**Tape-guided tug with trolley: development kit**

**Who needs it**
- Engineering teams in factories and laboratories that want to try automatic floor transport before they buy a fleet. They will rewire it and add modules, so everything must stay open to hand tools.

**What it must do**
- Follow 25 mm magnetic floor tape forwards and tow a trolley.
- Carry 500 kg, stowed evenly, or twelve cartons of 280 × 124 × 195 mm.
- Start and stop the full load at 0.25 m/s² on sealed concrete (friction about 0.5).
- Speed: 2.4 m/s empty, 1 m/s laden. Stop within 1 m when laden.
- Follow bends of 1.5 m radius.
- Keep driving over 5 mm unevenness under one side.
- Work for one hour between charges.
- Let one person uncouple the empty trolley without tools.

**Limits**
- Train no longer than 1.7 m, no wider than 560 mm, and 650 mm high with cartons.
- Empty train under 80 kg.

**Must fit**
- 48 V system; charger gives 52.5 V at most.
- Our charging dock, on the right: two contacts 44 mm apart, one above the other, centred 285 mm above the floor. A magnet sits behind its face. It may stand 8 mm off and lean 2°. Each contact needs 15 N.
- Customers' control modules for 35 mm top-hat rail, EN 60715.

**Safety**
- A stop button brings the train to a controlled stop, then removes drive power. Restart needs a deliberate reset.
- Indoor, dry, supervised areas.

**Business**
- 30 kits a year, mid-priced: cost matters, but less than openness.
- Made by a small robot builder. Only simple, cheap tooling pays, and one or two people assemble by hand.

**Design reasoning**

**Grip decides the layout**

The motors are not the hard part; the tyres are. With 67 kg of vehicle and 500 kg of load, 0.25 m/s² takes 567 × 0.25 = 142 N. I allow up to 250 N for castors that start from a bad angle, a figure still to be tested. The hardest start therefore asks about 392 N.

The tug weighs about 46 kg. Even if all its 451 N stood on the drive wheels, friction of 0.5 would give 226 N. Ballast would have to add at least 392 / 0.5 − 451 = 333 N, or 34 kg, which takes the train to 101 kg against a limit of 80. Driven wheels under the load itself would grip, but then the tug could not leave its trolley. So the trolley has to press on the tug.

**A drawbar that works as a lever**

The drawbar's head stands on the trolley's two swivel castors, and its eye rests on the tug's pin. The trolley's front rail bears on the head through two rockers, 83 mm ahead of where the trailing castors touch the floor. The pin is 348 mm ahead of that line.

- Payload on the rockers: 4905 × 255 / 555 = 2254 N.
- Payload on the pin: 2254 × 83 / 348 = 538 N.
- The pin sits 35 mm behind the drive axle, and the tug's castors touch 382 mm ahead of it, so the drive wheels gain 538 × 417 / 382 = 587 N.

With the dead weights I estimate 920 N on the drive wheels at rest and 880 N in the hardest start. That gives 440 N of pull against 392 N. Trolley castors standing across shrink the 83 mm to 45 and the 348 to 310, which costs 230 N of load and leaves 325 N of pull: they must sit further back on the drawbar, how far is to be worked out.

The drawbar is 8 mm S355. Where its 100 mm neck meets the head, a pin load of 566 N and a 460 N pull give (566 × 245 + 460 × 88) / 1067 mm³ = 168 MPa, against a yield of 355. A 6 mm steel stirrup under the frame holds the pin low, so the pull takes little load off the front castors.

Pin and rockers are half balls of 13 mm radius in greased countersinks. They allow 5° of rocking each way, so an uneven floor does not lift the load off the drive wheels. The stirrup's legs stop the swing at 45°. The tape sensor rides 565 mm ahead of the drive axle, so in a 1.5 m bend the axle runs at √(1500² − 565²) = 1390 mm. The trolley's fixed wheels run 820 mm behind the pin, so this needs asin(820/1390) + atan(35/1390) = 37.6°.

**Four wheels without suspension**

Drive wheels amidships with castors at both ends would turn on the spot more neatly, but a rigid frame could then hang the drive wheels over a dip. I put the drives at the rear and two castors in front. The drive wheels carry about nine tenths of the laden tug's load, so on a bad floor it is a castor that lifts.

**Wheel drives inside 560 mm**

The 156.4 mm wheel must reach 2.4 m/s. At 333 rpm it runs at 2.73 m/s. A direct-drive motor for the torque I want would be large and heavy, and a belt or side-mounted gearbox takes frame length. I choose a 3.3 N m, 3000 rpm servo motor in line with one planetary stage: 1 + 96/12 = 9 to 1, with three planets. That gives 29 N m rated at the wheel, and 70 N m peak. The hardest start needs 392 / 2 × 0.0782 = 15.3 N m.

At peak, each sun tooth in mesh carries 7.8 / (3 × 0.0048) = 540 N, so sun and planets are case-hardened 16MnCr5. The fixed ring gear is also the mounting flange. A pair of 35 × 55 × 10 angular-contact bearings sits inside the tread, its middle only 11.5 mm from the tread's.

The 6 mm stainless drive plate is weakest beside the motor's window, where two 24 mm legs remain, each with an M6 hole: 460 N × 49.5 mm / 216 mm³ = 105 MPa, half the steel's yield. A tyre sliding sideways adds 230 N × 78.2 mm and makes it 189 MPa, too near the yield of 205: the plate must become 8 mm thick. A 2 N m spring-applied brake gives 18 N m at each wheel, which is 460 N for the pair, about what the laden tyres can hold.

**A frame that customers can change**

A welded frame would need a jig and would fix every hole. Sawn 40 × 40 slot profile takes M8 nuts anywhere. The two 2 mm stainless decks need no coating. The kit's own relays and terminals fill a top-hat rail on the upper deck, beside the motor controller, battery manager and shunt regulator. A second rail, on the lower deck, has about 130 mm free beside the battery for customers' modules.

**Power, stopping and docking**

Both motors at rated torque and speed give 2 × 29 × 34.9 = 2.0 kW, or 42 A at 48 V before losses, so the main fuse is 50 A. The pack holds 48 × 4.5 = 216 Wh. I estimate 100 W for steady laden running, which is about two hours.

The stop button makes the controller brake at once. It is drawn green, which IEC 60204-1 bars for stopping; it must be red on yellow. After 3 s a safety relay opens the contactor and torque-off inputs, and the brakes fall in. A laden stop at 0.25 m/s² must end before that, and within 1 m, which allows 0.7 m/s. I hold the laden train to 0.6 m/s, and to 0.4 m/s in bends. The trolley has no brake, and harder stops would make it push the tug round in a bend.

The charge collector slides out 10 mm towards the dock's magnet. Each copper pad has 2.5 mm of spring travel of its own; a 2° lean uses 44 × tan 2° = 1.5 mm.

**Making thirty a year**

- Profiles are sawn, drilled and tapped.
- Plates and brackets are laser-cut, and bent where needed, so they keep to one thickness.
- Motor cases are milled from plate, half the outline from each end where they are deep.
- Shafts and gear parts are turned, then hobbed, broached or ground.
- Boxes with many windows are sintered in nylon.
- The one mould is a simple two-plate press tool for the rubber treads.

Frameless motors, brakes, encoders, bearings, castors, gussets and rail modules are bought.

**Cables**

The motors' rear ends stand 44 mm from the centre plane, and their glands take 25 mm of that. The leads turn up there, pass a 32 mm grommet in the lower deck, wide enough for their lugs and plugs, and go round the rear rail to the controller. Signal plugs have 12, 10, 8, 6 or 4 ways, so only the two drives' 12-way plugs can be mistaken for each other; they must be marked left and right. The collector's leads hang in a loop.

**Assembly and service**

The long rails' slot nuts go in before the rectangles of rails are closed; spring leaves keep them in place. Then follow posts, castors, drives, lower deck and battery, and after them the upper rails and deck. On each drive the wheel goes on last. With its six screws out and the leads off the controller, four M6 screws release the whole drive, which draws out sideways. The battery unplugs at its front.

**Check against the brief**

- 25 mm tape: a 165 mm wide sensor rides 18 mm above the floor at the front; tracking is to be tested.
- Twelve cartons: met, in two layers of six; 3 × 124 = 372 mm fits the 380 between the posts.
- Carrying 500 kg: the rear castors take 4905 × 300 / 555 / 2 = 1326 N each, and are rated for 350 kg; the floor and rail joints are to be worked out and load-tested.
- 500 kg at 0.25 m/s²: missed with the trolley's castors across, 325 N against 392; with them trailing, met by calculation on a straight run, with about 12 % of grip in hand; the starting resistance, and starts in a bend, are to be tested.
- 2.4 m/s empty: met, 2.73 m/s at rated motor speed.
- 1 m/s laden: missed, 0.6 m/s. A stop from 1 m/s within 1 m takes 1² / (2 × 1) = 0.5 m/s², so the trolley's fixed wheels need brakes, which add mass, cost and a plug at the hitch.
- Laden stop within 1 m: missed, because it hangs on the user setting the laden speed limit. With it set, the train stops on a level floor in 0.6² / (2 × 0.25) = 0.72 m. Forgotten, a stop from 2.4 m/s covers (2.4 + 1.65) / 2 × 3 = 6.1 m before the brakes fall in, still at 1.65 m/s, so load sensors under the trolley's floor must keep the controller at 0.6 m/s unless they read empty. Their mounts, the load at which they switch and their lead across the hitch are to be worked out.
- 1.5 m bend: met, 37.6° of 45°.
- 5 mm unevenness: the hitch has the travel; traction is to be tested.
- One hour's work: to be tested.
- Uncoupling: met when empty, by pulling a clip, taking off a washer and lifting the eye 20 mm. The load sensors will add a plug to pull. A laden trolley needs a lever.
- Length 1512 mm, width 504 mm with the charge pads out, height 571 mm with cartons: met, with 188 mm of length left for the scanner and 79 mm of height for the load sensors.
- Mass: met, about 67 kg, which leaves 13 kg for the scanner, load sensors and trolley brakes.
- Dock: the travel for reach and lean is there; the magnet's pull and the 15 N are to be tested.
- 48 V: met, the charger's 52.5 V stays below the shunt regulator's 53.6 V and the cells' 15 × 3.65 = 54.75 V.
- Top-hat rail: met, 35 × 7.5 mm, with about 130 mm free.
- Reset: met, the safety relay closes only after its button is pressed and let go.
- Controlled stop, then power off: missed, because it hangs on the same laden speed limit. Forgotten, drive power goes after 3 s with the train still at 1.65 m/s; the load sensors must cure this too.
- Cost: not costed.

Weak spots: a load centred 50 mm too far back takes about 115 N off the drive wheels, and the hardest start then slips, so the floor needs marks for the load's centre. In reverse the castors turn round, the rockers' 83 mm shrinks to 7, and the lever stops working, so the controller must bar laden reversing. The drive wheels stand outside the lower rails and twist each with 460 × 0.0725 = 33 N m, plus 230 × 0.156 = 36 N m in a sideways slide; the rails' end joints and the lower deck must hold that, which is to be tested. There is no scanner or bumper, so the train stays in supervised areas. Watching doesn't stop 567 kg: a safety scanner on the tug's front must trigger the stop, as ISO 3691-4 asks. Its range is to be worked out, and it is costly.

Not yet in the model below:
- Scanner and load sensors: no kit leaves before they are fitted and tested.
- Trolley castors further back, 8 mm drive plates, a red and yellow stop button, and marks on the drive plugs and the trolley's floor: these too come before the first kit.
- Trolley brakes: they hold up only the 1 m/s.

design.py (build123d, millimetres) builds the pieces and their assembly, and ends with product, the parts list, where each made piece names the folder of its shop programs. Its other words: bodies: what moves as one, the first standing still; joins: how the copies of a body hold; joints: a tree, each at 0 in the pose drawn; stops: copies that meet at the end of a range; couples: gears, screws, belts and cables; rolls: how it runs on the floor; springs: their two ends; cables: drawn only; order: each copy with the way it comes from, and how far; show: about six seconds of the product at work; along: threaded on before the wire is fixed; carries: the load of its use; yearly: how many are made in a year; spec: the ratings, loads, sizes and flows of such a product; drives: what moves each axis; tools: tool points with their payload. Part 1 of 4:

FILE: design.py
"""Mobile robot development kit: a tape-guided tug with two planetary wheel drives, and its trolley.
In the layout x runs forward from the rear face of the tug's rear cross rails, y to the left, z up; HEADING stands it facing -y."""

from math import acos, copysign, cos, degrees, pi, radians, sin, tan

from build123d import *


# ---------------------------------------------------------------- sizes

# Metric screws: pitch, clearance hole, and the heads of ISO 4762, ISO 7380 and ISO 10642
PITCH = {3: 0.5, 4: 0.7, 5: 0.8, 6: 1, 8: 1.25}
CLEAR = {3: 3.4, 4: 4.5, 5: 5.5, 6: 6.6, 8: 9}
KEY_AF = {3: 2.5, 4: 3, 5: 4, 6: 5, 8: 6}
CAP_HEAD = {3: 5.5, 4: 7, 5: 8.5, 6: 10, 8: 13}
BUTTON_HEAD = {3: (5.7, 1.65), 4: (7.6, 2.2), 5: (9.5, 2.75), 8: (14, 4.4)}
SUNK_HEAD = {5: 11.2, 8: 17.92}
CLINCH_HOLE, STANDOFF_HOLE = 5.4, 4.2  # M4 clinch nut, M3 clinch standoff; in the decks, of the hardened kind for stainless sheet
LOCK_WASHER, WIDE_WASHER = (8.1, 14.8, 1.6), (8.4, 24, 2)  # DIN 128 pressed flat, and ISO 7093, for M8
LIMITER = (4.3, 6, 3)  # takes an M4 screw's squeeze off a nylon ledge
TAPPING_D, TAPPING_PILOT = 2.9, 2.3
LEAD_IN = 0.5

# Slot profile 40 x 40, slot 10, and its accessories
BAR, SLOT, LIP, SLOT_WIDE, SLOT_DEEP = 40, 10.2, 4.5, 20.2, 12.5
BAR_R, BAR_CORE, BAR_WEB, BAR_VOID, BAR_WALL = 1.5, 6.8, 2, 6, 2
CORE_THREAD = 24  # M8 in the rails' ends
CAP_T = 4
GUSSET_LEG, GUSSET_TOE, GUSSET_FOOT, GUSSET_WEB = 38, 3, 6, 4
HAMMER_L, HAMMER_W, HAMMER_T, HAMMER_BEVEL, HAMMER_NECK = 19.5, 9.8, 6, 2.5, 2.5
HAMMER_LEAF = (18, 7, 0.3)  # the spring leaf under a nut or T-bolt, which keeps it where it is put in its slot
T_BOLT_L = 20

# Tug frame
FRAME_L, FRAME_W, FRAME_H, FRAME_Z = 600, 350, 220, 136
DECK_T, DECK_PLAY = 2, 1  # the play lies between each end of a deck and the posts
SIDE = FRAME_W / 2
RAIL_Y = SIDE - BAR / 2
POST_Y = RAIL_Y - BAR
LOW_Z, HIGH_Z = FRAME_Z + BAR / 2, FRAME_Z + FRAME_H - BAR / 2  # rail centres
LOW_DECK, TOP_DECK = FRAME_Z + BAR + DECK_T, FRAME_Z + FRAME_H + DECK_T  # upper faces
LONG_RAIL_L, CROSS_RAIL_L, POST_L = FRAME_L - 2 * BAR, FRAME_W - 2 * CAP_T, FRAME_H + DECK_T - CAP_T
DECK_BOLT_X, DECK_BOLT_Y, MID_BOLT_X = 80, 130, 235
GROMMET, LARGE_GROMMET = (25, 19, 31, 2), (40, 32, 48, 2.2)  # hole, bore, flange and its thickness
TOP_GROMMETS = [(368, 78), (368, 112), (362, -18)]  # the third, for the charge leads
LOW_GROMMETS = [(68, -42)]  # it passes the drives' finished leads with their lugs and plugs
SPARE_HOLES, SPARE_HOLE_D = [(75, -102), (125, -102)], 5

# Drive plate and wheel
WHEEL_X, WHEEL_D, TREAD_W, TREAD_R = 115, 156.4, 45, 4
AXLE_Z = WHEEL_D / 2
PLATE_T, PLATE_W, PLATE_DROP, PLATE_BOLT_PITCH = 6, 140, 16, 50
MOUNT_R, MOUNT_ANGLES = 60, (0, 65, 115, 180)

# Drive
MOTOR_SQ, MOTOR_NOTCH, NOTCH_R = 91, 12, 5.5
FLANGE_HOLES = [(x, y) for x in (-39.5, 39.5) for y in (-39.5, 39.5)]
TIE_HOLES = [(x, y) for x in (-40, 40) for y in (-27, 27)]
COVER_HOLES = [(y, x) for x, y in TIE_HOLES]
PILOT_D, PILOT_H, PILOT_BORE, PILOT_PLAY = 80, 2, 72, 0.1
O_RING_D, O_RING_CORD, O_GROOVE_W, O_GROOVE_H = 83, 1.5, 2.2, 1.15
SHIELD_Z, HOUSING_Z, REAR_Z, COVER_Z = -14, -74, -97, -137  # the three joints of the motor's case, and its rear end
SPIGOT_H, SPIGOT_BORE, BOSS_H = 2, 76, 5
FRONT_BOSS_D, REAR_BOSS_D = 44, 36
STATOR_D, STATOR_BORE, STACK_Z, STACK_L, WINDING_H, SHOULDER_D = 85, 63, -64, 40, 5.5, 82
ROTOR_D, ROTOR_BORE, GLUE_GAP = 61.8, 51, 0.05
FRONT_BEARING, FRONT_BEARING_Z = (17, 35, 10), SHIELD_Z - BOSS_H  # 6003
REAR_BEARING, REAR_BEARING_Z = (12, 28, 8), HOUSING_Z + BOSS_H - 8  # 6001
ROTOR_SEAL, WAVE_GAP = (17, 30, 7), 0.8
BRAKE_Z, BRAKE_D, BRAKE_L, BRAKE_PCD, BRAKE_BORE, BRAKE_FLANGE = -82, 76, 37, 66, 10, 5
BRAKE_ANGLES, KEY_W, KEY_L, KEY_Z, KEY_DEPTH = (60, 180, 300), 3, 10, -94, 1.8
ENCODER_D, ENCODER_H, ENCODER_BORE, ENCODER_EARS = 36, 11, 8, 46
CASE_BORE, COVER_FLOOR, SINK_D, TIE_SINK, COVER_SINK = 84, 5, 8, 11, 4.5
LEAD_R, LEAD_HOLE, LEAD_ANGLES = 39.5, 4, (33, 25, 17, -25)
GLAND_D, GLAND_PITCH, GLAND_BORE, GLAND_L, GLAND_HOLES = 16, 1.5, 9, 25, [(30, 14), (30, -14)]
SHAFT_FRONT, SHAFT_REAR = -1, -130
MODULE, SUN_Z, PLANET_Z, RING_Z, SHIFT, BACKLASH = 0.8, 12, 42, 96, 0.3, 0.06  # the backlash takes up the play of both pilots
RATIO, ORBIT_R = 1 + RING_Z / SUN_Z, MODULE * (SUN_Z + PLANET_Z) / 2
RING_D, RING_T, RING_RECESS = 134, 16, PILOT_H + 0.2
GEAR_W, GEAR_PLAY, THRUST_D, THRUST_T, PLANET_CHAMFER = 10, 0.1, 24, 1, 0.3
CARRIER_Z, CARRIER_T, CARRIER_D = 14, 8, 60
GEAR_Z = CARRIER_Z - THRUST_T - GEAR_PLAY - GEAR_W
SUN_SHANK_D, SUN_SHANK_L, SUN_TIGHT = 7, 35, 0.035  # a heavy press fit in a reamed H7 bore: it carries the motor's and the brake's torque
SUN_FREE_D, SUN_FREE_L = 7.2, 21  # the shank runs free under seal and bearing, so that its press doesn't swell the journal
NEEDLE_BEARING_BORE = 10  # shaft diameter, inside the needles
NEEDLE_BEARING_OD = 14  # outside diameter, once pressed in
NEEDLE_BEARING_L = 10  # width
NEEDLE_BEARING_NEEDLE = 1.5  # needle diameter
NEEDLE_BEARING_N = 18  # needles
NEEDLE_BEARING_WALL = 0.5  # cup wall
PLANET_BORE, FRONT_SEAT = NEEDLE_BEARING_OD - 0.025, FRONT_BEARING[1] + 0.02  # N6 for the press; H7 for a slip fit with retaining compound
PIN_HEAD_D, PIN_HEAD_T, PIN_SPIGOT_D, PIN_SPIGOT_L, PIN_TIGHT = 16, 1.5, 8, 7.5, 0.03
WHEEL_BEARING, WHEEL_BEARING_Z = (35, 55, 10), 25  # 71907, a pair
FRONT_JOURNAL, REAR_JOURNAL, WHEEL_SEAT = FRONT_BEARING[0] + 0.005, REAR_BEARING[0] + 0.005, WHEEL_BEARING[1] - 0.025  # k5, k5 and N7; k5 takes 7 um of a C3 bearing's 11 to 25
CLIP_Z = WHEEL_BEARING_Z + 2 * WHEEL_BEARING[2]
CLIP_T, CLIP_GROOVE_D, CLIP_GROOVE_W = 2, 58, 2.15  # DIN 472, 55
HUB_SEAL = (40, 62, 7)
NOSE_FLANGE_Z, NOSE_Z, NOSE_D, NOSE_ROOM_D, NOSE_SHOULDER_D = 23, 56, 74, 64, 50
NOSE_RELIEF_D, NOSE_RELIEF_H = 70, 1.5  # room for the orbiting thrust washers
NOSE_PCD, NOSE_SCREWS, NOSE_NOTCH = 96, 6, 12
HEX_AF, HEX_PLAY, SHAFT_END = 24, 0.06, 63.5
HUB_FLANGE_Z, HUB_FLANGE_D, WEB_Z, WHEEL_FACE = 57, 86, 64, 69
HUB_PILOT_D, HUB_RECESS_D, WHEEL_PCD, WHEEL_SCREWS = 54, 42, 72, 6
HUB_FACE = WHEEL_FACE + 1
CLAMP_D, CLAMP_T, CENTRE_THREAD = 39, 6, 17
CORE_D, CORE_BORE = 142, 126

# Castors of the heavy series: 100 mm nylon wheels on ball bearings, plate 100 x 85 with holes on 80 x 60
CASTOR_D, CASTOR_W, CASTOR_H, CASTOR_TRAIL, CASTOR_HUB, CASTOR_AXLE = 100, 36, 128, 38, 42, 10
CASTOR_TOP, CASTOR_HOLES, FORK_T, RACE_D, RACE_H = (100, 85, 4), (80, 60), 4, 64, 10
CASTOR_END, CASTOR_SIDE = 65, 50  # swivel axis from the frame's end and side
CORNER_T, CORNER_L = FRAME_Z - CASTOR_H, 140
CORNER_SCREWS = [(BAR / 2, 0), (126, CASTOR_SIDE - BAR / 2), (126, BAR / 2 - CASTOR_SIDE)]

# Hitch. The drawbar is a lever: its head stands on the trolley's swivel castors, and its eye lies on the tug's pin, just behind the drive axle.
# The trolley's front rail bears on it between the two, on a pair of rockers
HITCH_X, HITCH_Z, HITCH_T, EYE_R = 80, 36, 8, 18  # the centre of the pin's ball; the drawbar's plate
BALL_R, BALL_GAP, BALL_SHANK, SEAT_BORE, ROCKER_Y = 13, 8, 13, 16, 110  # pin and rockers are half balls in greased 90 degree countersinks; the gap lies between their flats and the drawbar
HITCH_PIN_D, HITCH_PIN_L, HITCH_PIN_LEAD, HITCH_THREAD, CLIP_HOLE_D, CLIP_HOLE_END, R_CLIP_WIRE = 12, 27, 1.5, 12, 3.2, 5.5, 2.5
PIN_WASHER = (12.1, 25, 3)  # ISO 8738
HITCH_SWING = 45  # short of where the trolley's corner, or its castor turned any way, would meet a drive wheel; it follows bends down to 1.2 m radius
HITCH_ROCK = 5  # each way, on the pin and on the rockers: the drive wheels keep their load over a change of grade or a sill
DRAWBAR_CRANK, DRAWBAR_FLAT, DRAWBAR_R, DRAWBAR_HEAD, DRAWBAR_NECK, CRANK_LAND = 25, 60, 20, 110, 100, 12  # the neck widens along the crank, clear of both bends
TONGUE_T, TONGUE_R, TONGUE_W, TONGUE_SPAN, TONGUE_NOSE, TONGUE_SCREW_X = 6, 8, 65, 344, 60, (BAR / 2, 51)
LOW_CASTOR_H = CASTOR_H - BALL_GAP  # the swivel castors under the drawbar

# Trolley
TROLLEY_FRONT, TROLLEY_L, TROLLEY_W, TROLLEY_POST_L = -165, 640, 460, 370
TROLLEY_X, TROLLEY_REAR, TROLLEY_Y = TROLLEY_FRONT - TROLLEY_L / 2, TROLLEY_FRONT - TROLLEY_L, (TROLLEY_W - BAR) / 2
# The drive wheels' grip grows with the trolley's load. Stowed evenly and drawn forward, the full load starts and stops at the rated 0.25 m/s2 without ballast
# The trolley has no brake, so the controller holds the full load to 0.6 m/s, and to 0.4 m/s in bends
PAYLOAD = 500
FLOOR_T, FLOOR_BOLT_X = 5, 220
PANEL_T, PANEL_Z, PANEL_H, PANEL_INSET, PANEL_SCREW_INSET = 4, 182, 315, 4, 18
PANEL_APRON, APRON_SCREW_INSET = 42, {TROLLEY_L: 105, TROLLEY_W: 75}  # between the posts a panel reaches down over the rail, and is screwed to it
PANEL_WASHER = (8.4, 16, 1.6)  # ISO 7089 M8
CARTON, CARTON_X, CARTON_GAP = (280, 124, 195), -455, 1

# Boards and their boxes
BOARD_T, BASE_T, STANDOFF_L, BOX_H, BOX_WALL, LEDGE_T = 1.6, 3, 6, 30, 2, LIMITER[2]
BOARD_TOP, BOARD_R, BOARD_HOLE, BOX_CEILING = STANDOFF_L + BOARD_T, 2, 3.2, BOX_H - BOX_WALL - 0.5
GAP_PAD_T, BOARD_RIB = 3.5, 3.5  # the pads as cut, before the boards squeeze them; how far a rib of the cover holds the controller's board down
POST_D, POST_H, SHORT_POST_H = 9, 24, 12
POST_PINS, POST_PIN_HOLE = [(x * 5.87 / 2, y * 5.87 / 2) for x in (-1, 1) for y in (-1, 1)], 1.85  # Wuerth REDCUBE THR, M4
RESISTOR_LEAD_HOLE = 2.4
CONTROLLER_LAMP, LIGHT_PIPE_D, LIGHT_PIPE_GAP = (6, 20), 3, 2.4
CONNECTORS = {12: ("Header", "Plug"), 10: ("Low tap header", "Low tap plug"), 8: ("High tap header", "High tap plug"), 6: ("Input header", "Input plug"), 4: ("Link header", "Link plug")}
WAY_PITCH, HEADER_ENDS, HEADER_W, HEADER_H, HEADER_FLOOR, PLUG_ENDS, PLUG_W, PLUG_H = 3, 6.65, 7.4, 10, 3, 3.85, 8.3, 17.6
CATCH, CATCH_Z, LATCH_W, LATCH_OUT = 1.2, 6.5, 3.4, 7
HEADER_PEG_D, HEADER_PEG_BACK, HEADER_PEGS = 3, 4.6, {12: (-5.35, 5.35), 6: (0,)}  # of the right-angle headers
CONTROLLER_X, CONTROLLER_SQ = 90, 140
CONTROLLER_MOUNTS = [(x, y) for x in (-42, 42) for y in (-64, 64)]
CONTROLLER_BOARD, CONTROLLER_STANDOFFS = (132, 110), [(x, y) for x in (-14, 48) for y in (-50, 50)]
CONTROLLER_POSTS = [(-56, 14 * k - 49) for k in range(8)]  # U V W right, minus, plus, U V W left
CONTROLLER_PLUGS, HEADER_FACE = [(12, -42), (12, 42), (6, 0)], CONTROLLER_BOARD[0] / 2 + 1.6  # in its front: feedback right, feedback left, inputs and CAN; ways and place
CONTROLLER_PORTS, CONTROLLER_PANEL = [(-19, 17, 14.5), (19, 13, 12)], (116, 25, 0.6)  # Ethernet and USB: place, width, height; the sunk field round them
RIB_PITCH, RIB_GROOVE = 10, (3, 1)
MANAGER_XY, MANAGER_BASE, MANAGER_BOX = (478, 78), (156, 120), (148, 112)
MANAGER_MOUNTS = [(x, y) for x in (-69, 69) for y in (-51, 51)]
MANAGER_BOARD, MANAGER_STANDOFFS = (120, 100), [(x, y) for x in (-55, 55) for y in (-44, 44)]
MANAGER_POSTS = [(-49, 24), (-14, 24), (-49, -24), (-14, -24)]  # pack, charger, load, minus
MANAGER_PLUGS = [(10, (10, 42)), (8, (34, 42)), (4, (18, -42))]  # taps 0 to 7 and thermistor, taps 8 to 15, CAN and key; ways and place
MANAGER_STANDOFF_L = 18  # it brings the headers up to the lid, so that the plugs' latches stand above it
MANAGER_TOP, MANAGER_LAMPS = MANAGER_STANDOFF_L + BOARD_T, [(36 + 5 * k, -42) for k in range(3)]
MANAGER_BAY, MANAGER_BAY_X, MANAGER_BAY_Z, MANAGER_PLATEAU = (32, 16), -30, 23.5, (52, 64, 1)
MANAGER_RIB_PITCH, MANAGER_RIB_W, MANAGER_FIELD = 16, 2, 28
SHUNT_XY, SHUNT_BOARD, SHUNT_STANDOFF_L = (476, -84), (166, 104), 8
SHUNT_STANDOFFS = [(x, y) for x in (-78, 21, 78) for y in (-46, 46)]
SHUNT_POSTS = [(-75, -22), (-75, 22)]  # minus, plus
SHUNT_CAPACITORS, CAPACITOR = [(-54, 20 * k - 40) for k in range(5)], (18, 32)
SHUNT_RESISTORS, RESISTOR, RESISTOR_HOLES = [(0, 2), (50, 2)], (47.5, 65, 25), [(-18.5, -17.5), (18.5, 17.5)]

# Top-hat rail EN 60715 35 x 7.5 and what is clipped on it: outlines across the rail, wire mouths, widths
DIN_X, DIN_L, DIN_W, DIN_H, DIN_T, DIN_FLOOR, DIN_SCREW_Y = 285, 300, 35, 7.5, 1, 27, 122
FUSE_TERMINAL = [(-76, 12), (-76, 50), (-34, 50), (-34, 58), (-8, 58), (-8, 86), (20, 86), (20, 74), (34, 74), (34, 60), (48, 60), (48, 12)], [(-68, 50), (27, 74), (41, 60)], 7.5
TIMER = [(-44, 12), (-44, 48), (-24, 52), (-20, 70), (20, 70), (24, 52), (44, 48), (44, 12)], [(36, 49.5, -5), (36, 49.5, 5), (-36, 49.5)], 22.5  # in, 0 V, out
CONTACTOR = [(-42, 12), (-42, 50), (-22, 50), (-22, 64), (22, 64), (22, 50), (42, 50), (42, 12)], [(x, 50, y) for x in (-36, 36) for y in (-8, 8)] + [(-27, 50), (27, 50), (-27, 50, -10), (27, 50, -10), (27, 50, 10)], 32  # poles, coil, precharge, mirror contact
CONVERTER = [(-45, 12), (-45, 40), (-22, 40), (-22, 58), (22, 58), (22, 40), (45, 40), (45, 12)], [(-39, 40), (-29, 40), (29, 40), (39, 40)], 35
MINUS_BLOCK = [(-36, 12), (-36, 46), (36, 46), (36, 12)], [(x, 46) for x in (-27, -16, -5, 5, 16, 27)], 22
TIER_TERMINAL = [(-50, 12), (-50, 38), (-37, 42), (-35, 54), (-24, 58), (-22, 70), (-10, 76), (10, 76), (22, 70), (24, 58), (35, 54), (37, 42), (50, 38), (50, 12)], [(-43, 40), (-29, 56), (-16, 73), (16, 73), (29, 56), (43, 40)], 6.2
SAFETY_RELAY = CONVERTER[0], [(x, 40, y) for x in (-39, -29, 29, 39) for y in (-7.8, -2.6, 2.6, 7.8)], 22.5
RELAY_TERMINALS, RELAY_MOUTH = "S11 S12 S21 S22  14 48 S33 S34  24 23 38 A2  13 37 47 A1".split(), 3.5
END_STOP = [(-24, 12), (-24, 30), (-10, 36), (10, 36), (24, 30), (24, 12)], [], 8
DIN_ROW = [("End stop", END_STOP, 1), ("Precharge terminal", FUSE_TERMINAL, 1), ("Fuse terminal", FUSE_TERMINAL, 7), ("Timer relay", TIMER, 1), ("Contactor", CONTACTOR, 1),
           ("Converter", CONVERTER, 1), ("Minus block", MINUS_BLOCK, 1), ("Tier terminal", TIER_TERMINAL, 10), ("Safety relay", SAFETY_RELAY, 1), ("End stop", END_STOP, 1)]
DIN_ROW_Y, MOUTH_DEEP, BRIDGE_WAYS, BRIDGE_H = -138, 8, 6, 5
# The terminals' windows in the foot, slits for markers and test holes, each as (x, z)
FOOT_WINDOW, MARKER_SLIT, TEST_HOLE = (10, 7), (1.5, 8), (3, 4)
FUSE_TERMINAL_FACE = [(-68, 18), (-55, 18)], [(-56, 50), (-42, 50), (-22, 58)], [(x, 86) for x in (-3, 9, 15)]
TIER_TERMINAL_FACE = [(30, 18), (42, 18)], [(0, 76)], [(x, 76) for x in (-6, 6)]

# Switch bracket
SWITCH_X, SWITCH_L, SWITCH_H, SWITCH_Y, SWITCH_TOP, SWITCH_FOOT, SWITCH_BOLT_X = 145, 90, 70, 141, 56, 32, 25
BRACKET_T, BRACKET_R = 3, 3
BUTTON_XY, BUTTON_HOLE, TOGGLE_XY, TOGGLE_HOLE, TOGGLE_POLES = (-20, -30), 22.3, (24, -28), 6.2, (-3, 3)
RESET_Z, RESET_HOLE = 40, 12.2  # a flush 12 mm button in the bracket's outer face, where a knock doesn't press it
RESET_BARREL, RESET_HEAD, RESET_FACE_D, RESET_DEPTH, RESET_TABS, RESET_TAB_L, RESET_NUT = (12, 12), (14, 1.5), 9, 18, (-2.5, 2.5), 5, (14, 3)

# Battery, its tray and strap, and its fuse
BATTERY, BATTERY_XY, CELL_D = (200, 153, 42), (158, 63), 18.5
PACK_SEAM, PACK_DIMPLE, PACK_DIMPLE_Y = (170, 8, 0.6), (4, 0.6), 60  # the band along its sides and the dimples over the cells' ends
STRAP_W, STRAP_T, STRAP_FOOT, STRAP_GAP = 30, 1.5, 25, 1.5
SPONGE, SPONGE_GAP, SPONGE_Y = (STRAP_W, 25, 5), 3.6, 58  # two pads on the pack and two at each end, drawn as cut; strap and tray squeeze them to the gap
# The tray's end walls stop the pack both ways: they bear 1100 N, which is 50 times its weight. A notch in each passes the plugs
TRAY_W, TRAY_H, TRAY_T, TRAY_R, TRAY_NOTCH, TRAY_SILL = 150, 38, 2, 2, 82, 15
POWER_PLUG, POWER_PLUG_DEEP, POWER_POLES, POWER_SOCKET_Y, TAP_SOCKETS_Y = (21, 10, 20), 10, 11, -26, {10: 2, 8: 27}  # the sockets in the pack's front
FUSE_XY, FUSE_BOX, FUSE_BASE_H, FUSE_EAR, FUSE_SCREW_Y, FUSE_MOUTH = (365, 96), (64, 24, 22), 6, (12, 48, 3), 18, (7, 12)  # on the lower deck, ahead of the pack; its mouths' bore and height

# Charge collector: z runs outward from the bracket's face
COLLECTOR_X, COLLECTOR_Z, COLLECTOR, COLLECTOR_WALL, COLLECTOR_FRONT = 285, 285, (44, 96, 36), 2.5, 3
HANGER_W, HANGER_OUT, HANGER_BACK, HANGER_DROP, HANGER_BOLT_X = 84, 30, 31, 124, 18
HANGER_ACCESS = 19  # two holes in the outer leg pass the flange nuts and their socket
COLLECTOR_EARS, EAR_D, EAR_T = [(x, y) for x in (-28, 28) for y in (-38, 38)], 14, LIMITER[2]
PAD, PAD_Y, STROKE, SLIDE_PLAY = (36, 14, 16), 22, 10, 0.3
SLIDER_Z, SLIDER_T = 10, 9
# The stroke sensor has a small magnet of its own, in a corner where the large one and the dock's add 9 mT at most.
# Its element, 1.5 under its face, sees 112 mT with the pads in, lets go by 3.2 mm of stroke, and sees 10 mT at the end
STROKE_SENSOR, FLAG_MAGNET, FLAG_Y, FLAG_GAP, FLAG_BOSS_D = (12, 19, 5), (6, 3), 33, 1.5, 10
# Against a 25 x 10 magnet 5 mm under the dock's face, the magnet pulls 10 N drawn in and 36 N docked; the springs take 3 and 6 N, which leaves each pad its 15 N
MAGNET, MAGNET_NOSE, MAGNET_SKIN = (20, 10), 24, 1.2
SPRING_Y, SPRING_D, SPRING_WIRE, SPRING_COILS, SPRING_SEAT, SPRING_FREE = 38, 8, 0.5, 8, 5, 28
# Each pad gives way on a spring of its own, 12 N at rest and 15 N when level with the nose, so that both touch a dock that leans 2.5 degrees
PAD_GIVE, STUD_D, STUD_PLAY = 2.5, 7, 0.4
PAD_SPRING_D, PAD_SPRING_WIRE, PAD_SPRING_COILS, PAD_SPRING_SEAT, PAD_SPRING_FREE = 12, 1, 3, 7, 15
PAD_SPRING_L = PAD_SPRING_SEAT + PAD_GIVE
SPLICE, SPLICE_Z, LOOPS_OUT = (5.6, 8, 26), 222, (29, 17)  # bore, outside and length of the crimps in its two leads
SPRING_L = COLLECTOR[2] - COLLECTOR_FRONT - SLIDER_Z - SLIDER_T + SPRING_SEAT

# Tape sensor on its post
MAST_X, MAST, MAST_Z, MAST_L = 648, 20, 32, 200
MAST_SLOT, MAST_LIP, MAST_WIDE, MAST_DEEP, MAST_CORE = 6, 1.8, 11, 6, 4.2
CLAMP_BASE, CLAMP_ARM, CLAMP_SCREW_Y, MAST_PLAY, SET_SCREW_L = (6, 96), (66, 36), 34, 0.2, 14
RELIEF_D, RELIEF_PITCH = 5, 17.2  # drilled into the corners of the clamp's window
FOOT, FOOT_EAR_Y, FOOT_FLOOR = (28, 30, 28), 21, 4
SENSOR, SENSOR_Z, SENSOR_LIP, SENSOR_WALL, SENSOR_ROOF, SENSOR_LID_T = (35, 165, 20), 18, (5, 32), 2, 3, 2
SENSOR_X = MAST_X + FOOT[0] / 2 + SENSOR[0] / 2
SENSOR_SCREW_Z, SOCKET_XY, PORT_XY, SENSOR_LAMPS = 26, (3, -34), (3, -57), [(6 * k - 4, 66) for k in range(3)]
LIP_HOLE_Y = 72  # the holes for a wide mounting, which stay free here
SENSOR_BOARD, SENSOR_BOARD_Z, SENSOR_BOSSES, LID_SCREW_Y = (28, 142), 6, [(9, -67), (9, 40)], 76

UP = (Align.CENTER, Align.CENTER, Align.MIN)


# ---------------------------------------------------------------- features that many pieces share

def polar(radius, angles):
    return [(radius * cos(radians(a)), radius * sin(radians(a))) for a in angles]


def ring_of(pcd, count, start=0):
    return polar(pcd / 2, [start + 360 * k / count for k in range(count)])


def outline(points, plane=Plane.XY):
    """A closed figure of straight lines, as a sketch."""
    with BuildSketch(plane) as figure:
        with BuildLine():
            Polyline(*points, close=True)
        make_face()
    return figure.sketch


def turned(steps):
    """A round body through (diameter, z) points."""
    with BuildPart() as body:
        revolve(outline([(d / 2, z) for d, z in steps], Plane.XZ), Axis.Z)
    return body.part


def tube(bore, outside, low, high):
    return turned([(bore, low), (outside, low), (outside, high), (bore, high)])


def rods(points, d, low, high):
    """Upright round bars: holes where they are subtracted, bosses where they are added."""
    with BuildPart() as bars:
        with Locations(*[(x, y, low) for x, y in points]):
            Cylinder(d / 2, high - low, align=UP)
    return bars.part


def slab(length, width, radius, low, high, at=((0, 0),)):
    """Blocks with rounded upright corners."""
    with BuildPart() as blocks:
        with BuildSketch(Plane.XY.offset(low)):
            with Locations(*at):
                RectangleRounded(length, width, radius) if radius else Rectangle(length, width)
        extrude(amount=high - low)
    return blocks.part


def countersinks(points, size, face, way=1):
    """Seats for ISO 10642 heads in the face at that z, which looks along way."""
    head = SUNK_HEAD[size]
    with BuildPart() as seats:
        with Locations(*[(x, y, 0) for x, y in points]):
            add(turned([(0, face), (head, face), (size, face - way * (head - size) / 2), (0, face - way * (head - size) / 2)]))
    return seats.part


def bent_section(path, thickness, radius, plane):
    """Bent sheet seen from its edge; path is the middle of the sheet."""
    with BuildSketch(plane) as section:
        with BuildLine():
            FilletPolyline(*path, radius=radius + thickness / 2)
        trace(line_width=thickness)
    return section.sketch


def involute_outline(teeth, shift, thinning, addendum=1, dedendum=1.25, turn=0):
    """A 20 degree spur wheel of MODULE, with a tooth on the direction turn."""
    pitch, pressure = MODULE * teeth / 2, radians(20)
    base, tip, root = pitch * cos(pressure), pitch + MODULE * (addendum + shift), pitch - MODULE * (dedendum - shift)
    thick = MODULE * (pi / 2 + 2 * shift * tan(pressure)) - thinning
    start = max(base, root)
    radii = [start + (tip - start) * k / 4 for k in range(5)]
    halves = [degrees(thick / (2 * pitch) + tan(pressure) - pressure - tan(acos(base / r)) + acos(base / r)) for r in radii]
    spot = lambda r, a: polar(r, [a])[0]
    step = 360 / teeth
    with BuildLine() as tooth:
        for side in (-1, 1):
            Spline(*[spot(r, side * h) for r, h in zip(radii, halves)])
            if root < base:
                Line(spot(root, side * halves[0]), spot(base, side * halves[0]))
        Line(spot(tip, -halves[-1]), spot(tip, halves[-1]))
        Line(spot(root, halves[0]), spot(root, step - halves[0]))
    with BuildSketch() as wheel:
        make_face([edge.rotate(Axis.Z, turn + step * k) for k in range(teeth) for edge in tooth.edges()])
    return wheel.sketch


# ---------------------------------------------------------------- frame

def slotted_square(size, opening, lip, wide, deep, web, core):
    half = size / 2
    with BuildSketch() as section:
        RectangleRounded(size, size, BAR_R)
        groove = [(half, opening / 2), (half - lip, opening / 2), (half - lip, wide / 2), (wide / 2 + web, wide / 2), (half - deep, half - deep - web)]
        with PolarLocations(0, 4):
            add(outline(groove + [(x, -y) for x, y in groove[::-1]]), mode=Mode.SUBTRACT)
        Circle(core / 2, mode=Mode.SUBTRACT)
    return section.sketch


def bar_section():
    """Slot profile 40 x 40, slot 10, with a hollow in each corner."""
    with BuildSketch() as section:
        add(slotted_square(BAR, SLOT, LIP, SLOT_WIDE, SLOT_DEEP, BAR_WEB, BAR_CORE))
        with GridLocations(BAR - 2 * BAR_WALL - BAR_VOID, BAR - 2 * BAR_WALL - BAR_VOID, 2, 2):
            RectangleRounded(BAR_VOID, BAR_VOID, 1, mode=Mode.SUBTRACT)
    return section.sketch


def mast_section():
    """Slot profile 20 x 20, slot 6."""
    return slotted_square(MAST, MAST_SLOT, MAST_LIP, MAST_WIDE, MAST_DEEP, 1.1, MAST_CORE)


def bar(length, tapped=False, cross_holes=()):
    """A length of profile along z, about its middle; cross holes run along x."""
    with BuildPart() as rail:
        extrude(bar_section(), amount=length / 2, both=True)
        if tapped:
            add(rods([(0, 0)], 8, length / 2 - CORE_THREAD, length / 2), mode=Mode.SUBTRACT)
            add(rods([(0, 0)], 8, -length / 2, CORE_THREAD - length / 2), mode=Mode.SUBTRACT)
        for z in cross_holes:
            with Locations((0, 0, z)):
                Cylinder(CLEAR[8] / 2, BAR, rotation=(0, 90, 0), mode=Mode.SUBTRACT)
    return rail.part


def make_long_rail():
    return bar(LONG_RAIL_L, tapped=True)


def make_cross_rail():
    return bar(CROSS_RAIL_L, cross_holes=(-RAIL_Y, RAIL_Y))  # for the screws into the long rails


def make_post():
    return bar(POST_L)


def make_end_cap():
    with BuildPart() as cap:
        add(slab(BAR, BAR, BAR_R, 0, CAP_T))
        chamfer(cap.edges().group_by(Axis.Z)[-1], 0.8)
        add(turned([(0, 0), (BAR_CORE + 0.04, 0), (BAR_CORE + 0.04, -9), (BAR_CORE - 1, -10), (0, -10)]))  # peg for the core
    return cap.part


def gusset_catches(gap):
    """The two barbs by which a cover hooks into its gusset's webs."""
    middle, inside = (GUSSET_LEG + GUSSET_TOE) / 2, BAR / 2 - GUSSET_WEB
    across = Plane((middle, middle, 0), x_dir=(-1, -1, 0), z_dir=(1, -1, 0))
    with BuildPart() as catches:
        for side in (-1, 1):
            barb = [(4 - gap, side * (inside - 1)), (4 - gap, side * (inside + 0.5 + gap)), (6 + gap, side * (inside + 2 * gap)), (6 + gap, side * (inside - 1))]
            extrude(outline(barb, across), amount=6 + gap, both=True)
    return catches.part


def make_gusset():
    """Die-cast bracket 40 x 40: its feet lie along x and y."""
    with BuildPart() as gusset:
        extrude(outline([(0, 0), (GUSSET_LEG, 0), (GUSSET_LEG, GUSSET_TOE), (GUSSET_TOE, GUSSET_LEG), (0, GUSSET_LEG)]), amount=BAR / 2, both=True)
        with Locations((GUSSET_FOOT, GUSSET_FOOT, 0)):
            Box(BAR, BAR, BAR - 2 * GUSSET_WEB, align=(Align.MIN, Align.MIN, Align.CENTER), mode=Mode.SUBTRACT)
        with Locations((BAR / 2, GUSSET_FOOT / 2, 0)):
            Box(13, GUSSET_FOOT, CLEAR[8], mode=Mode.SUBTRACT)
        with Locations((GUSSET_FOOT / 2, BAR / 2, 0)):
            Box(GUSSET_FOOT, 13, CLEAR[8], mode=Mode.SUBTRACT)
        add(gusset_catches(0.1), mode=Mode.SUBTRACT)
    return gusset.part


def make_gusset_cover():
    middle, inside = (GUSSET_LEG + GUSSET_TOE) / 2, BAR / 2 - GUSSET_WEB
    with BuildPart() as cover:
        shell = [(GUSSET_LEG, 0.2), (BAR, 0.2), (BAR, GUSSET_TOE + 1), (GUSSET_TOE + 1, BAR), (0.2, BAR), (0.2, GUSSET_LEG), (GUSSET_TOE, GUSSET_LEG), (GUSSET_LEG, GUSSET_TOE)]
        extrude(outline(shell), amount=BAR / 2, both=True)
        with Locations(*[Location((middle, middle, side * (inside - 0.7)), (0, 0, 45)) for side in (-1, 1)]):
            with Locations((-2.5, 0, 0)):
                Box(7, 12, 1.4)  # spring tongues
        add(gusset_catches(0))
    return cover.part


def deck_bolts():
    return [(x, s * RAIL_Y) for x in (DECK_BOLT_X, FRAME_L - DECK_BOLT_X) for s in (-1, 1)] + [(x, s * DECK_BOLT_Y) for x in (BAR / 2, FRAME_L - BAR / 2) for s in (-1, 1)]


def shifted(points, dx, dy=0):
    return [(x + dx, y + dy) for x, y in points]


DIN_SCREWS = [(DIN_X, s * DIN_SCREW_Y) for s in (-1, 1)]
SWITCH_BOLTS = [(SWITCH_X + s * SWITCH_BOLT_X, RAIL_Y) for s in (-1, 1)]
STRAP_BOLT, STRAP_SCREW = (BATTERY_XY[0], RAIL_Y), (BATTERY_XY[0], 2 * BATTERY_XY[1] - RAIL_Y)
FUSE_EARS = [(0, s * FUSE_SCREW_Y) for s in (-1, 1)]
FUSE_SCREWS = shifted(FUSE_EARS, *FUSE_XY)
BOX_SCREWS = shifted(CONTROLLER_MOUNTS, CONTROLLER_X) + shifted(MANAGER_MOUNTS, *MANAGER_XY)
DECK_BOLTS = deck_bolts() + [(MID_BOLT_X, -RAIL_Y)]


def deck(bolts, nuts, *more):
    """more: further holes, as (places, diameter)."""
    with BuildPart() as sheet:
        add(slab(FRAME_L - 2 * DECK_PLAY, FRAME_W, 2, 0, DECK_T, [(FRAME_L / 2, 0)]))
        for points, d in ((bolts, CLEAR[8]), (nuts, CLINCH_HOLE), *more):
            add(rods(points, d, 0, DECK_T), mode=Mode.SUBTRACT)
    return sheet.part


def make_top_deck():
    return deck(DECK_BOLTS + SWITCH_BOLTS, BOX_SCREWS + DIN_SCREWS, (TOP_GROMMETS, GROMMET[0]), (shifted(SHUNT_STANDOFFS, *SHUNT_XY), STANDOFF_HOLE), (SPARE_HOLES, SPARE_HOLE_D))


def make_lower_deck():
    return deck(DECK_BOLTS + [STRAP_BOLT], DIN_SCREWS + FUSE_SCREWS + [STRAP_SCREW], (LOW_GROMMETS, LARGE_GROMMET[0]))


PLATE_BOLTS = [(k * PLATE_BOLT_PITCH, LOW_Z - AXLE_Z) for k in (-1, 0, 1)]


def make_drive_plate():
    """In the drive's coordinates: the motor passes through the window."""
    top, window = FRAME_Z + BAR - AXLE_Z, MOTOR_SQ + 1
    with BuildPart() as plate:
        with BuildSketch() as blank:
            with Locations((0, (top - PLATE_DROP) / 2)):
                Rectangle(PLATE_W, top + PLATE_DROP)
            Rectangle(window, window, mode=Mode.SUBTRACT)
            fillet(blank.vertices(), 3)
        extrude(amount=-PLATE_T)
        add(rods(PLATE_BOLTS, CLEAR[8], -PLATE_T, 0), mode=Mode.SUBTRACT)
        add(rods(polar(MOUNT_R, MOUNT_ANGLES), 6, -PLATE_T, 0), mode=Mode.SUBTRACT)
    return plate.part


CASTOR_BOLTS = [(a * CASTOR_HOLES[0] / 2, b * CASTOR_HOLES[1] / 2) for a in (-1, 1) for b in (-1, 1)]
CORNER_THREADS = shifted(CASTOR_BOLTS + [(y, x) for x, y in CASTOR_BOLTS], CASTOR_END)  # a swivel castor's top lies crosswise, so that its fork leaves the bolts free


def make_castor_plate():
    """Lies under a corner of a frame, x running from the frame's end; it suits either hand."""
    with BuildPart() as plate:
        add(slab(CORNER_L, 2 * CASTOR_SIDE, 5, 0, CORNER_T, [(CORNER_L / 2, 0)]))
        add(rods(CORNER_THREADS, 8, 0, CORNER_T), mode=Mode.SUBTRACT)
        add(rods(CORNER_SCREWS, CLEAR[8], 0, CORNER_T), mode=Mode.SUBTRACT)
        add(countersinks(CORNER_SCREWS, 8, 0, -1), mode=Mode.SUBTRACT)
    return plate.part


# ---------------------------------------------------------------- castors, bought

def castor_top():
    with BuildPart() as top:
        add(slab(*CASTOR_TOP[:2], 8, -CASTOR_TOP[2], 0))
        add(rods(CASTOR_BOLTS, CLEAR[8], -CASTOR_TOP[2], 0), mode=Mode.SUBTRACT)
    return top.part


def castor_legs(top, trail, height):
    """The pressed fork from z = top down, with its axle bolt."""
    axle, half = CASTOR_D / 2 - height, CASTOR_HUB / 2 + FORK_T
    with BuildPart() as fork:
        with BuildSketch(Plane.YZ):
            with Locations((0, top - CASTOR_H)):
                RectangleRounded(2 * half, 2 * CASTOR_H, 2.5 * FORK_T)
                RectangleRounded(CASTOR_HUB, 2 * (CASTOR_H - FORK_T), 1.5 * FORK_T, mode=Mode.SUBTRACT)
        extrude(amount=CASTOR_D, both=True)
        with BuildSketch(Plane.XZ) as side:
            toe = 24 if trail else 0
            add(outline([(RACE_D / 2, top), (-RACE_D / 2, top), (-trail - 22, axle - 15), (-trail + 22 + toe, axle - 15), (RACE_D / 2, top - 30)]))
            fillet(side.vertices().group_by(Axis.Y)[0], 14)
        extrude(amount=CASTOR_D, both=True, mode=Mode.INTERSECT)
        with Locations((-trail, 0, axle)):
            Cylinder(CASTOR_AXLE / 2, 2 * half + 14, rotation=(90, 0, 0))
        for way in (-1, 1):  # bolt head and nut
            with BuildSketch(Plane((-trail, way * half, axle), (1, 0, 0), (0, way, 0))):
                RegularPolygon(8, 6, major_radius=False)
            extrude(amount=6.5)
    return fork.part


def make_castor_top():
    under, floor = -CASTOR_TOP[2], -CASTOR_TOP[2] - RACE_H - FORK_T - 0.2
    with BuildPart() as top:
        add(castor_top())
        add(turned([(0, under), (46, under), (59, under - 4.5), (12, under - 4.5), (12, floor), (18, floor), (12, floor - 3), (0, floor - 3)]))  # upper race and king pin
    return top.part


def make_castor_fork(height=CASTOR_H):
    top = -CASTOR_TOP[2] - RACE_H
    with BuildPart() as fork:
        add(castor_legs(top, CASTOR_TRAIL, height))
        add(turned([(0, top), (RACE_D, top), (59, top + 5.3), (0, top + 5.3)]))  # lower race
        add(rods([(0, 0)], 12.2, top - FORK_T, 0), mode=Mode.SUBTRACT)
    return fork.part


def make_fixed_castor():
    with BuildPart() as bracket:
        add(castor_top())
        add(castor_legs(0, 0, CASTOR_H))
    return bracket.part


def make_castor_wheel():
    half = [(CASTOR_AXLE + 0.2, CASTOR_HUB / 2 - 0.2), (24, CASTOR_HUB / 2 - 0.2), (28, 7), (76, 7), (82, CASTOR_W / 2), (CASTOR_D, CASTOR_W / 2)]
    with BuildPart() as wheel:
        add(turned(half + [(d, -z) for d, z in half[::-1]]))
        fillet([e for e in wheel.edges().filter_by(GeomType.CIRCLE) if e.radius > CASTOR_D / 2 - 1], 5)
    return wheel.part


# ---------------------------------------------------------------- motor

def motor_section():
    """91 square, the corners notched for the key of the flange screws."""
    with BuildSketch() as section:
        Rectangle(MOTOR_SQ, MOTOR_SQ)
        with GridLocations(MOTOR_SQ, MOTOR_SQ, 2, 2):
            RectangleRounded(2 * MOTOR_NOTCH, 2 * MOTOR_NOTCH, NOTCH_R, mode=Mode.SUBTRACT)
        fillet([v for v in section.vertices() if max(abs(v.X), abs(v.Y)) > MOTOR_SQ / 2 - 0.1], 1)
    return section.sketch


def o_ring_groove(low):
    middle = O_RING_D + O_RING_CORD
    return tube(middle - O_GROOVE_W, middle + O_GROOVE_W, low, low + O_GROOVE_H)


ROTOR_SEAL_Z = FRONT_BEARING_Z + FRONT_BEARING[2]
ROTOR_SEAL_END = ROTOR_SEAL_Z + ROTOR_SEAL[2] + 0.5
COVER_THREAD, SHAFT_HOLE = 12, 20


def make_front_shield():
    with BuildPart() as shield:
        add(slab(MOTOR_SQ, MOTOR_SQ, 3, SHIELD_Z, 0))
        add(tube(PILOT_BORE, PILOT_D - PILOT_PLAY, 0, PILOT_H))  # pilot into the ring gear
        add(tube(SPIGOT_BORE, SHOULDER_D - PILOT_PLAY, SHIELD_Z - SPIGOT_H, SHIELD_Z))  # spigot into the stator housing
        add(rods([(0, 0)], FRONT_BOSS_D, FRONT_BEARING_Z, SHIELD_Z))
        add(turned([(0, FRONT_BEARING_Z), (FRONT_SEAT + 2 * LEAD_IN, FRONT_BEARING_Z), (FRONT_SEAT, FRONT_BEARING_Z + LEAD_IN), (FRONT_SEAT, ROTOR_SEAL_Z), (ROTOR_SEAL[1], ROTOR_SEAL_Z),
                    (ROTOR_SEAL[1], ROTOR_SEAL_END), (SHAFT_HOLE, ROTOR_SEAL_END), (SHAFT_HOLE, 0), (0, 0)]), mode=Mode.SUBTRACT)
        add(o_ring_groove(-O_GROOVE_H), mode=Mode.SUBTRACT)
        add(rods(FLANGE_HOLES, CLEAR[5], SHIELD_Z, 0), mode=Mode.SUBTRACT)
        add(rods(TIE_HOLES, 4, SHIELD_Z, 0), mode=Mode.SUBTRACT)
    return shield.part


def housing_section(bore):
    with BuildSketch() as section:
        add(motor_section())
        Circle(bore / 2, mode=Mode.SUBTRACT)
        with Locations(*TIE_HOLES):
            Circle(CLEAR[4] / 2, mode=Mode.SUBTRACT)
    return section.sketch


def make_stator_housing():
    seat, shoulder = STATOR_D + GLUE_GAP, STACK_Z + STACK_L
    with BuildPart() as housing:
        extrude(Plane.XY.offset(HOUSING_Z) * housing_section(SHOULDER_D), amount=SHIELD_Z - HOUSING_Z)
        add(turned([(0, HOUSING_Z), (seat + 2 * LEAD_IN, HOUSING_Z), (seat, HOUSING_Z + LEAD_IN), (seat, shoulder), (0, shoulder)]), mode=Mode.SUBTRACT)
    return housing.part

def make_rear_shield():
    boss, seat = HOUSING_Z + BOSS_H, REAR_BEARING_Z - WAVE_GAP
    with BuildPart() as shield:
        extrude(Plane.XY.offset(REAR_Z) * motor_section(), amount=HOUSING_Z - REAR_Z)
        add(tube(SPIGOT_BORE, STATOR_D, HOUSING_Z, HOUSING_Z + SPIGOT_H))
        add(rods([(0, 0)], REAR_BOSS_D, HOUSING_Z, boss))
        add(rods([(0, 0)], CASE_BORE, REAR_Z, BRAKE_Z), mode=Mode.SUBTRACT)  # room for the brake
        add(turned([(0, boss), (REAR_BEARING[1] + 2 * LEAD_IN, boss), (REAR_BEARING[1], boss - LEAD_IN), (REAR_BEARING[1], seat), (SHAFT_HOLE, seat), (SHAFT_HOLE, BRAKE_Z), (0, BRAKE_Z)]), mode=Mode.SUBTRACT)
        add(rods(TIE_HOLES, CLEAR[4], REAR_Z, HOUSING_Z), mode=Mode.SUBTRACT)
        add(rods(TIE_HOLES, SINK_D, REAR_Z, REAR_Z + TIE_SINK), mode=Mode.SUBTRACT)
        add(rods(COVER_HOLES, 4, REAR_Z, REAR_Z + COVER_THREAD), mode=Mode.SUBTRACT)
        add(rods(polar(BRAKE_PCD / 2, BRAKE_ANGLES), 4, BRAKE_Z, HOUSING_Z), mode=Mode.SUBTRACT)
        add(rods(polar(LEAD_R, LEAD_ANGLES), LEAD_HOLE, BRAKE_Z, HOUSING_Z + SPIGOT_H), mode=Mode.SUBTRACT)  # phase and Hall leads
    return shield.part


def make_motor_cover():
    with BuildPart() as cover:
        extrude(Plane.XY.offset(COVER_Z) * motor_section(), amount=REAR_Z - COVER_Z)
        add(rods([(0, 0)], CASE_BORE, COVER_Z + COVER_FLOOR, REAR_Z), mode=Mode.SUBTRACT)
        add(rods(COVER_HOLES, CLEAR[4], COVER_Z, REAR_Z), mode=Mode.SUBTRACT)
        add(rods(COVER_HOLES, SINK_D, COVER_Z, COVER_Z + COVER_SINK), mode=Mode.SUBTRACT)
        add(rods(GLAND_HOLES, GLAND_D, COVER_Z, COVER_Z + COVER_FLOOR), mode=Mode.SUBTRACT)  # M16 x 1.5
    return cover.part


# The shaft's steps from the front, as (diameter, z at which the step ends)
SHAFT_STEPS = [(FRONT_JOURNAL, FRONT_BEARING_Z), (21, STACK_Z + STACK_L + 2), (ROTOR_BORE + 3, STACK_Z + STACK_L), (ROTOR_BORE - GLUE_GAP, STACK_Z), (16, REAR_BEARING_Z + REAR_BEARING[2]),
               (REAR_JOURNAL, BRAKE_Z), (BRAKE_BORE, BRAKE_Z - BRAKE_L + 1), (ENCODER_BORE, SHAFT_REAR)]
SUN_HOLE_L = SUN_SHANK_L + 2


def shaft_outline():
    """(diameter, z) from the front end to the rear end, with a lead-in wherever something is pushed on."""
    points, z = [], SHAFT_FRONT
    for k, (d, end) in enumerate(SHAFT_STEPS):
        points += [(d - 2 * LEAD_IN, z), (d, z - LEAD_IN)] if k == 0 else [(d, z)]
        points += [(d, end + LEAD_IN), (d - 2 * LEAD_IN, end)] if k > 2 else [(d, end)]
        z = end
    return points


KEY_SEAT = Plane((0, BRAKE_BORE / 2 - KEY_DEPTH, KEY_Z), x_dir=(0, 0, 1), z_dir=(0, 1, 0))


def make_rotor_shaft():
    floor, step = SHAFT_FRONT - SUN_HOLE_L, SHAFT_FRONT - SUN_FREE_L
    bore = [(0, floor), (SUN_SHANK_D, floor), (SUN_SHANK_D, step), (SUN_FREE_D, step), (SUN_FREE_D, SHAFT_FRONT - LEAD_IN), (SUN_FREE_D + 2 * LEAD_IN, SHAFT_FRONT)]
    with BuildPart() as shaft:
        add(turned([*bore, *shaft_outline(), (0, SHAFT_REAR)]))
        with BuildSketch(KEY_SEAT):
            SlotOverall(KEY_L, KEY_W)
        extrude(amount=KEY_W, mode=Mode.SUBTRACT)
    return shaft.part


def make_brake_key():
    with BuildPart() as key:
        with BuildSketch():
            SlotOverall(KEY_L, KEY_W)
        extrude(amount=KEY_W)
        chamfer(key.faces().sort_by(Axis.Z)[0].edges() + key.faces().sort_by(Axis.Z)[-1].edges(), 0.2)
    return key.part


def make_stator():
    """18 slots, with potted end windings and the Hall sensors' board at the rear."""
    with BuildPart() as stator:
        add(tube(STATOR_BORE, STATOR_D, STACK_Z, STACK_Z + STACK_L))
        add(tube(STATOR_BORE + 2, STATOR_D - 4.4, STACK_Z - WINDING_H, STACK_Z + STACK_L + WINDING_H))
        add(tube(STATOR_BORE - 4, SPIGOT_BORE - 1, STACK_Z - WINDING_H - 1.5, STACK_Z - WINDING_H))
        with Locations((0, 0, STACK_Z)):
            with PolarLocations(STATOR_BORE / 2, 18):
                Box(2, 2.5, STACK_L, align=UP, mode=Mode.SUBTRACT)
    return stator.part


def make_rotor():
    """A steel ring with 20 magnets."""
    with BuildPart() as rotor:
        add(tube(ROTOR_BORE, ROTOR_D, STACK_Z, STACK_Z + STACK_L))
        with Locations((0, 0, STACK_Z)):
            with PolarLocations(ROTOR_D / 2, 20):
                Box(5, 1.2, STACK_L, align=UP, mode=Mode.SUBTRACT)
    return rotor.part


BRAKE_DISC_Z, BRAKE_DISC_T, BRAKE_HUB = BRAKE_Z - BRAKE_FLANGE, 5.5, (18, 14)
ENCODER_Z = BRAKE_Z - BRAKE_L
ENCODER_SCREWS = polar(ENCODER_EARS / 2, (90, 270))


def make_brake():
    """Flange, three sleeves, armature plate and coil body."""
    screws, plate = polar(BRAKE_PCD / 2, BRAKE_ANGLES), BRAKE_DISC_Z - BRAKE_DISC_T
    with BuildPart() as brake:
        add(tube(BRAKE_HUB[0] + 1, BRAKE_D, BRAKE_DISC_Z, BRAKE_Z))
        add(tube(BRAKE_HUB[0] + 1, BRAKE_D - 1, plate - 4, plate))
        add(tube(BRAKE_HUB[0] + 1, BRAKE_D, ENCODER_Z, plate - 4.2))
        add(rods(screws, 7, plate - 5, BRAKE_DISC_Z))
        add(rods(screws, 4.3, ENCODER_Z, BRAKE_Z), mode=Mode.SUBTRACT)
        add(rods(ENCODER_SCREWS, 3, ENCODER_Z, ENCODER_Z + 8), mode=Mode.SUBTRACT)
    return brake.part


def make_brake_disc():
    with BuildPart() as disc:
        add(tube(BRAKE_BORE, 57, BRAKE_DISC_Z - BRAKE_DISC_T, BRAKE_DISC_Z))
        add(tube(BRAKE_BORE, BRAKE_HUB[0], BRAKE_DISC_Z - BRAKE_HUB[1], BRAKE_DISC_Z))
        add(slab(KEY_W, BRAKE_BORE / 2 + 1.4, 0, ENCODER_Z, BRAKE_Z, [(0, BRAKE_BORE / 4 + 0.7)]), mode=Mode.SUBTRACT)
    return disc.part


def make_encoder():
    with BuildPart() as case:
        add(rods([(0, 0)], ENCODER_D, ENCODER_Z - ENCODER_H, ENCODER_Z))
        add(slab(8, ENCODER_EARS + 8, 3, ENCODER_Z - 2, ENCODER_Z))
        add(turned([(0, ENCODER_Z), (13, ENCODER_Z), (13, ENCODER_Z - 3), (31, ENCODER_Z - 3), (31, ENCODER_Z - 5), (13, ENCODER_Z - 5), (13, ENCODER_Z - ENCODER_H), (0, ENCODER_Z - ENCODER_H)]), mode=Mode.SUBTRACT)
        add(rods(ENCODER_SCREWS, CLEAR[3], ENCODER_Z - 2, ENCODER_Z), mode=Mode.SUBTRACT)
    return case.part


def make_encoder_disc():
    with BuildPart() as disc:
        add(tube(ENCODER_BORE, 12.6, ENCODER_Z - ENCODER_H + 1, ENCODER_Z - 1))
        add(tube(ENCODER_BORE, 30, ENCODER_Z - 4.5, ENCODER_Z - 3.5))
    return disc.part


def make_gland():
    """Cable gland M16 x 1.5."""
    with BuildPart() as gland:
        add(turned([(GLAND_BORE, -8), (GLAND_D, -8), (GLAND_D, 7), (21, 7), (21, 19), (15, GLAND_L), (GLAND_BORE, GLAND_L)]))
        with BuildSketch():
            RegularPolygon(9.5, 6, major_radius=False)
            Circle(GLAND_BORE / 2, mode=Mode.SUBTRACT)
        extrude(amount=3.5)
    return gland.part


# ---------------------------------------------------------------- planetary gear and wheel

# Teeth, needles and wheel bearings are greased for life before the gear goes on the motor: 16 g of lithium EP grease NLGI 1 in each drive
SUN_END = GEAR_Z + GEAR_W + 0.6
SUN_START = SHAFT_FRONT
PLANET_SEATS = ring_of(2 * ORBIT_R, 3)
NOSE_HOLES, WHEEL_HOLES = ring_of(NOSE_PCD, NOSE_SCREWS, 30), ring_of(WHEEL_PCD, WHEEL_SCREWS, 15)


def make_sun():
    """The ends of its teeth stop it on the shaft's face."""
    shank, end = SUN_SHANK_D + SUN_TIGHT, SUN_START - SUN_SHANK_L
    with BuildPart() as sun:
        extrude(Plane.XY.offset(SUN_START) * involute_outline(SUN_Z, SHIFT, BACKLASH), amount=SUN_END - SUN_START)
        add(turned([(0, SUN_START), (shank, SUN_START), (shank, end + LEAD_IN), (shank - 2 * LEAD_IN, end), (0, end)]))
    return sun.part


def make_planet():
    with BuildPart() as planet:
        extrude(involute_outline(PLANET_Z, -SHIFT, BACKLASH), amount=GEAR_W)
        bore, mouth = PLANET_BORE, PLANET_BORE + 2 * PLANET_CHAMFER
        add(turned([(0, 0), (mouth, 0), (bore, PLANET_CHAMFER), (bore, GEAR_W - PLANET_CHAMFER), (mouth, GEAR_W), (0, GEAR_W)]), mode=Mode.SUBTRACT)
    return planet.part


PIN_HEAD_Z, PIN_END, PIN_FIT_D = GEAR_Z - GEAR_PLAY, CARRIER_Z + PIN_SPIGOT_L, PIN_SPIGOT_D + PIN_TIGHT
PIN_OUTLINE = [(PIN_FIT_D - 2 * LEAD_IN, PIN_END), (PIN_FIT_D, PIN_END - LEAD_IN), (PIN_FIT_D, CARRIER_Z), (NEEDLE_BEARING_BORE, CARRIER_Z), (NEEDLE_BEARING_BORE, PIN_HEAD_Z),
               (PIN_HEAD_D, PIN_HEAD_Z), (PIN_HEAD_D, PIN_HEAD_Z - PIN_HEAD_T)]


def make_planet_pin():
    return turned([(0, PIN_END), *PIN_OUTLINE, (0, PIN_HEAD_Z - PIN_HEAD_T)])


def ring_gaps():
    """What the broach takes out of the ring gear."""
    return involute_outline(RING_Z, -SHIFT, -BACKLASH, addendum=1.25, dedendum=1, turn=180 / RING_Z)


def make_ring_gear():
    """The fixed ring is the drive's mounting flange as well."""
    recess, mouth = RING_RECESS, PILOT_D + 2 * LEAD_IN
    with BuildPart() as ring:
        add(turned([(0, recess), (PILOT_D, recess), (PILOT_D, LEAD_IN), (mouth, 0), (RING_D - 2, 0), (RING_D, 1), (RING_D, RING_T - 1), (RING_D - 2, RING_T),
                    (mouth, RING_T), (PILOT_D, RING_T - LEAD_IN), (PILOT_D, RING_T - recess), (0, RING_T - recess)]))
        extrude(ring_gaps(), amount=RING_T, mode=Mode.SUBTRACT)
        add(rods(FLANGE_HOLES + NOSE_HOLES, 5, 0, RING_T), mode=Mode.SUBTRACT)
        add(rods(polar(MOUNT_R, MOUNT_ANGLES), CLEAR[6], 0, RING_T), mode=Mode.SUBTRACT)
    return ring.part


HEX_Z, HEX_BLANK_D, CARRIER_BOSS_D, PIN_HOLE_END = CLIP_Z - 0.5, 27.4, 41, CARRIER_Z + CARRIER_T + 1
CARRIER_OUTLINE = [(CARRIER_D, CARRIER_Z), (CARRIER_D, CARRIER_Z + CARRIER_T), (CARRIER_BOSS_D, CARRIER_Z + CARRIER_T), (CARRIER_BOSS_D, WHEEL_BEARING_Z), (WHEEL_BEARING[0], WHEEL_BEARING_Z),
                   (WHEEL_BEARING[0], HEX_Z - LEAD_IN), (WHEEL_BEARING[0] - 2 * LEAD_IN, HEX_Z), (HEX_BLANK_D, HEX_Z), (HEX_BLANK_D, SHAFT_END - 1), (HEX_BLANK_D - 2, SHAFT_END)]
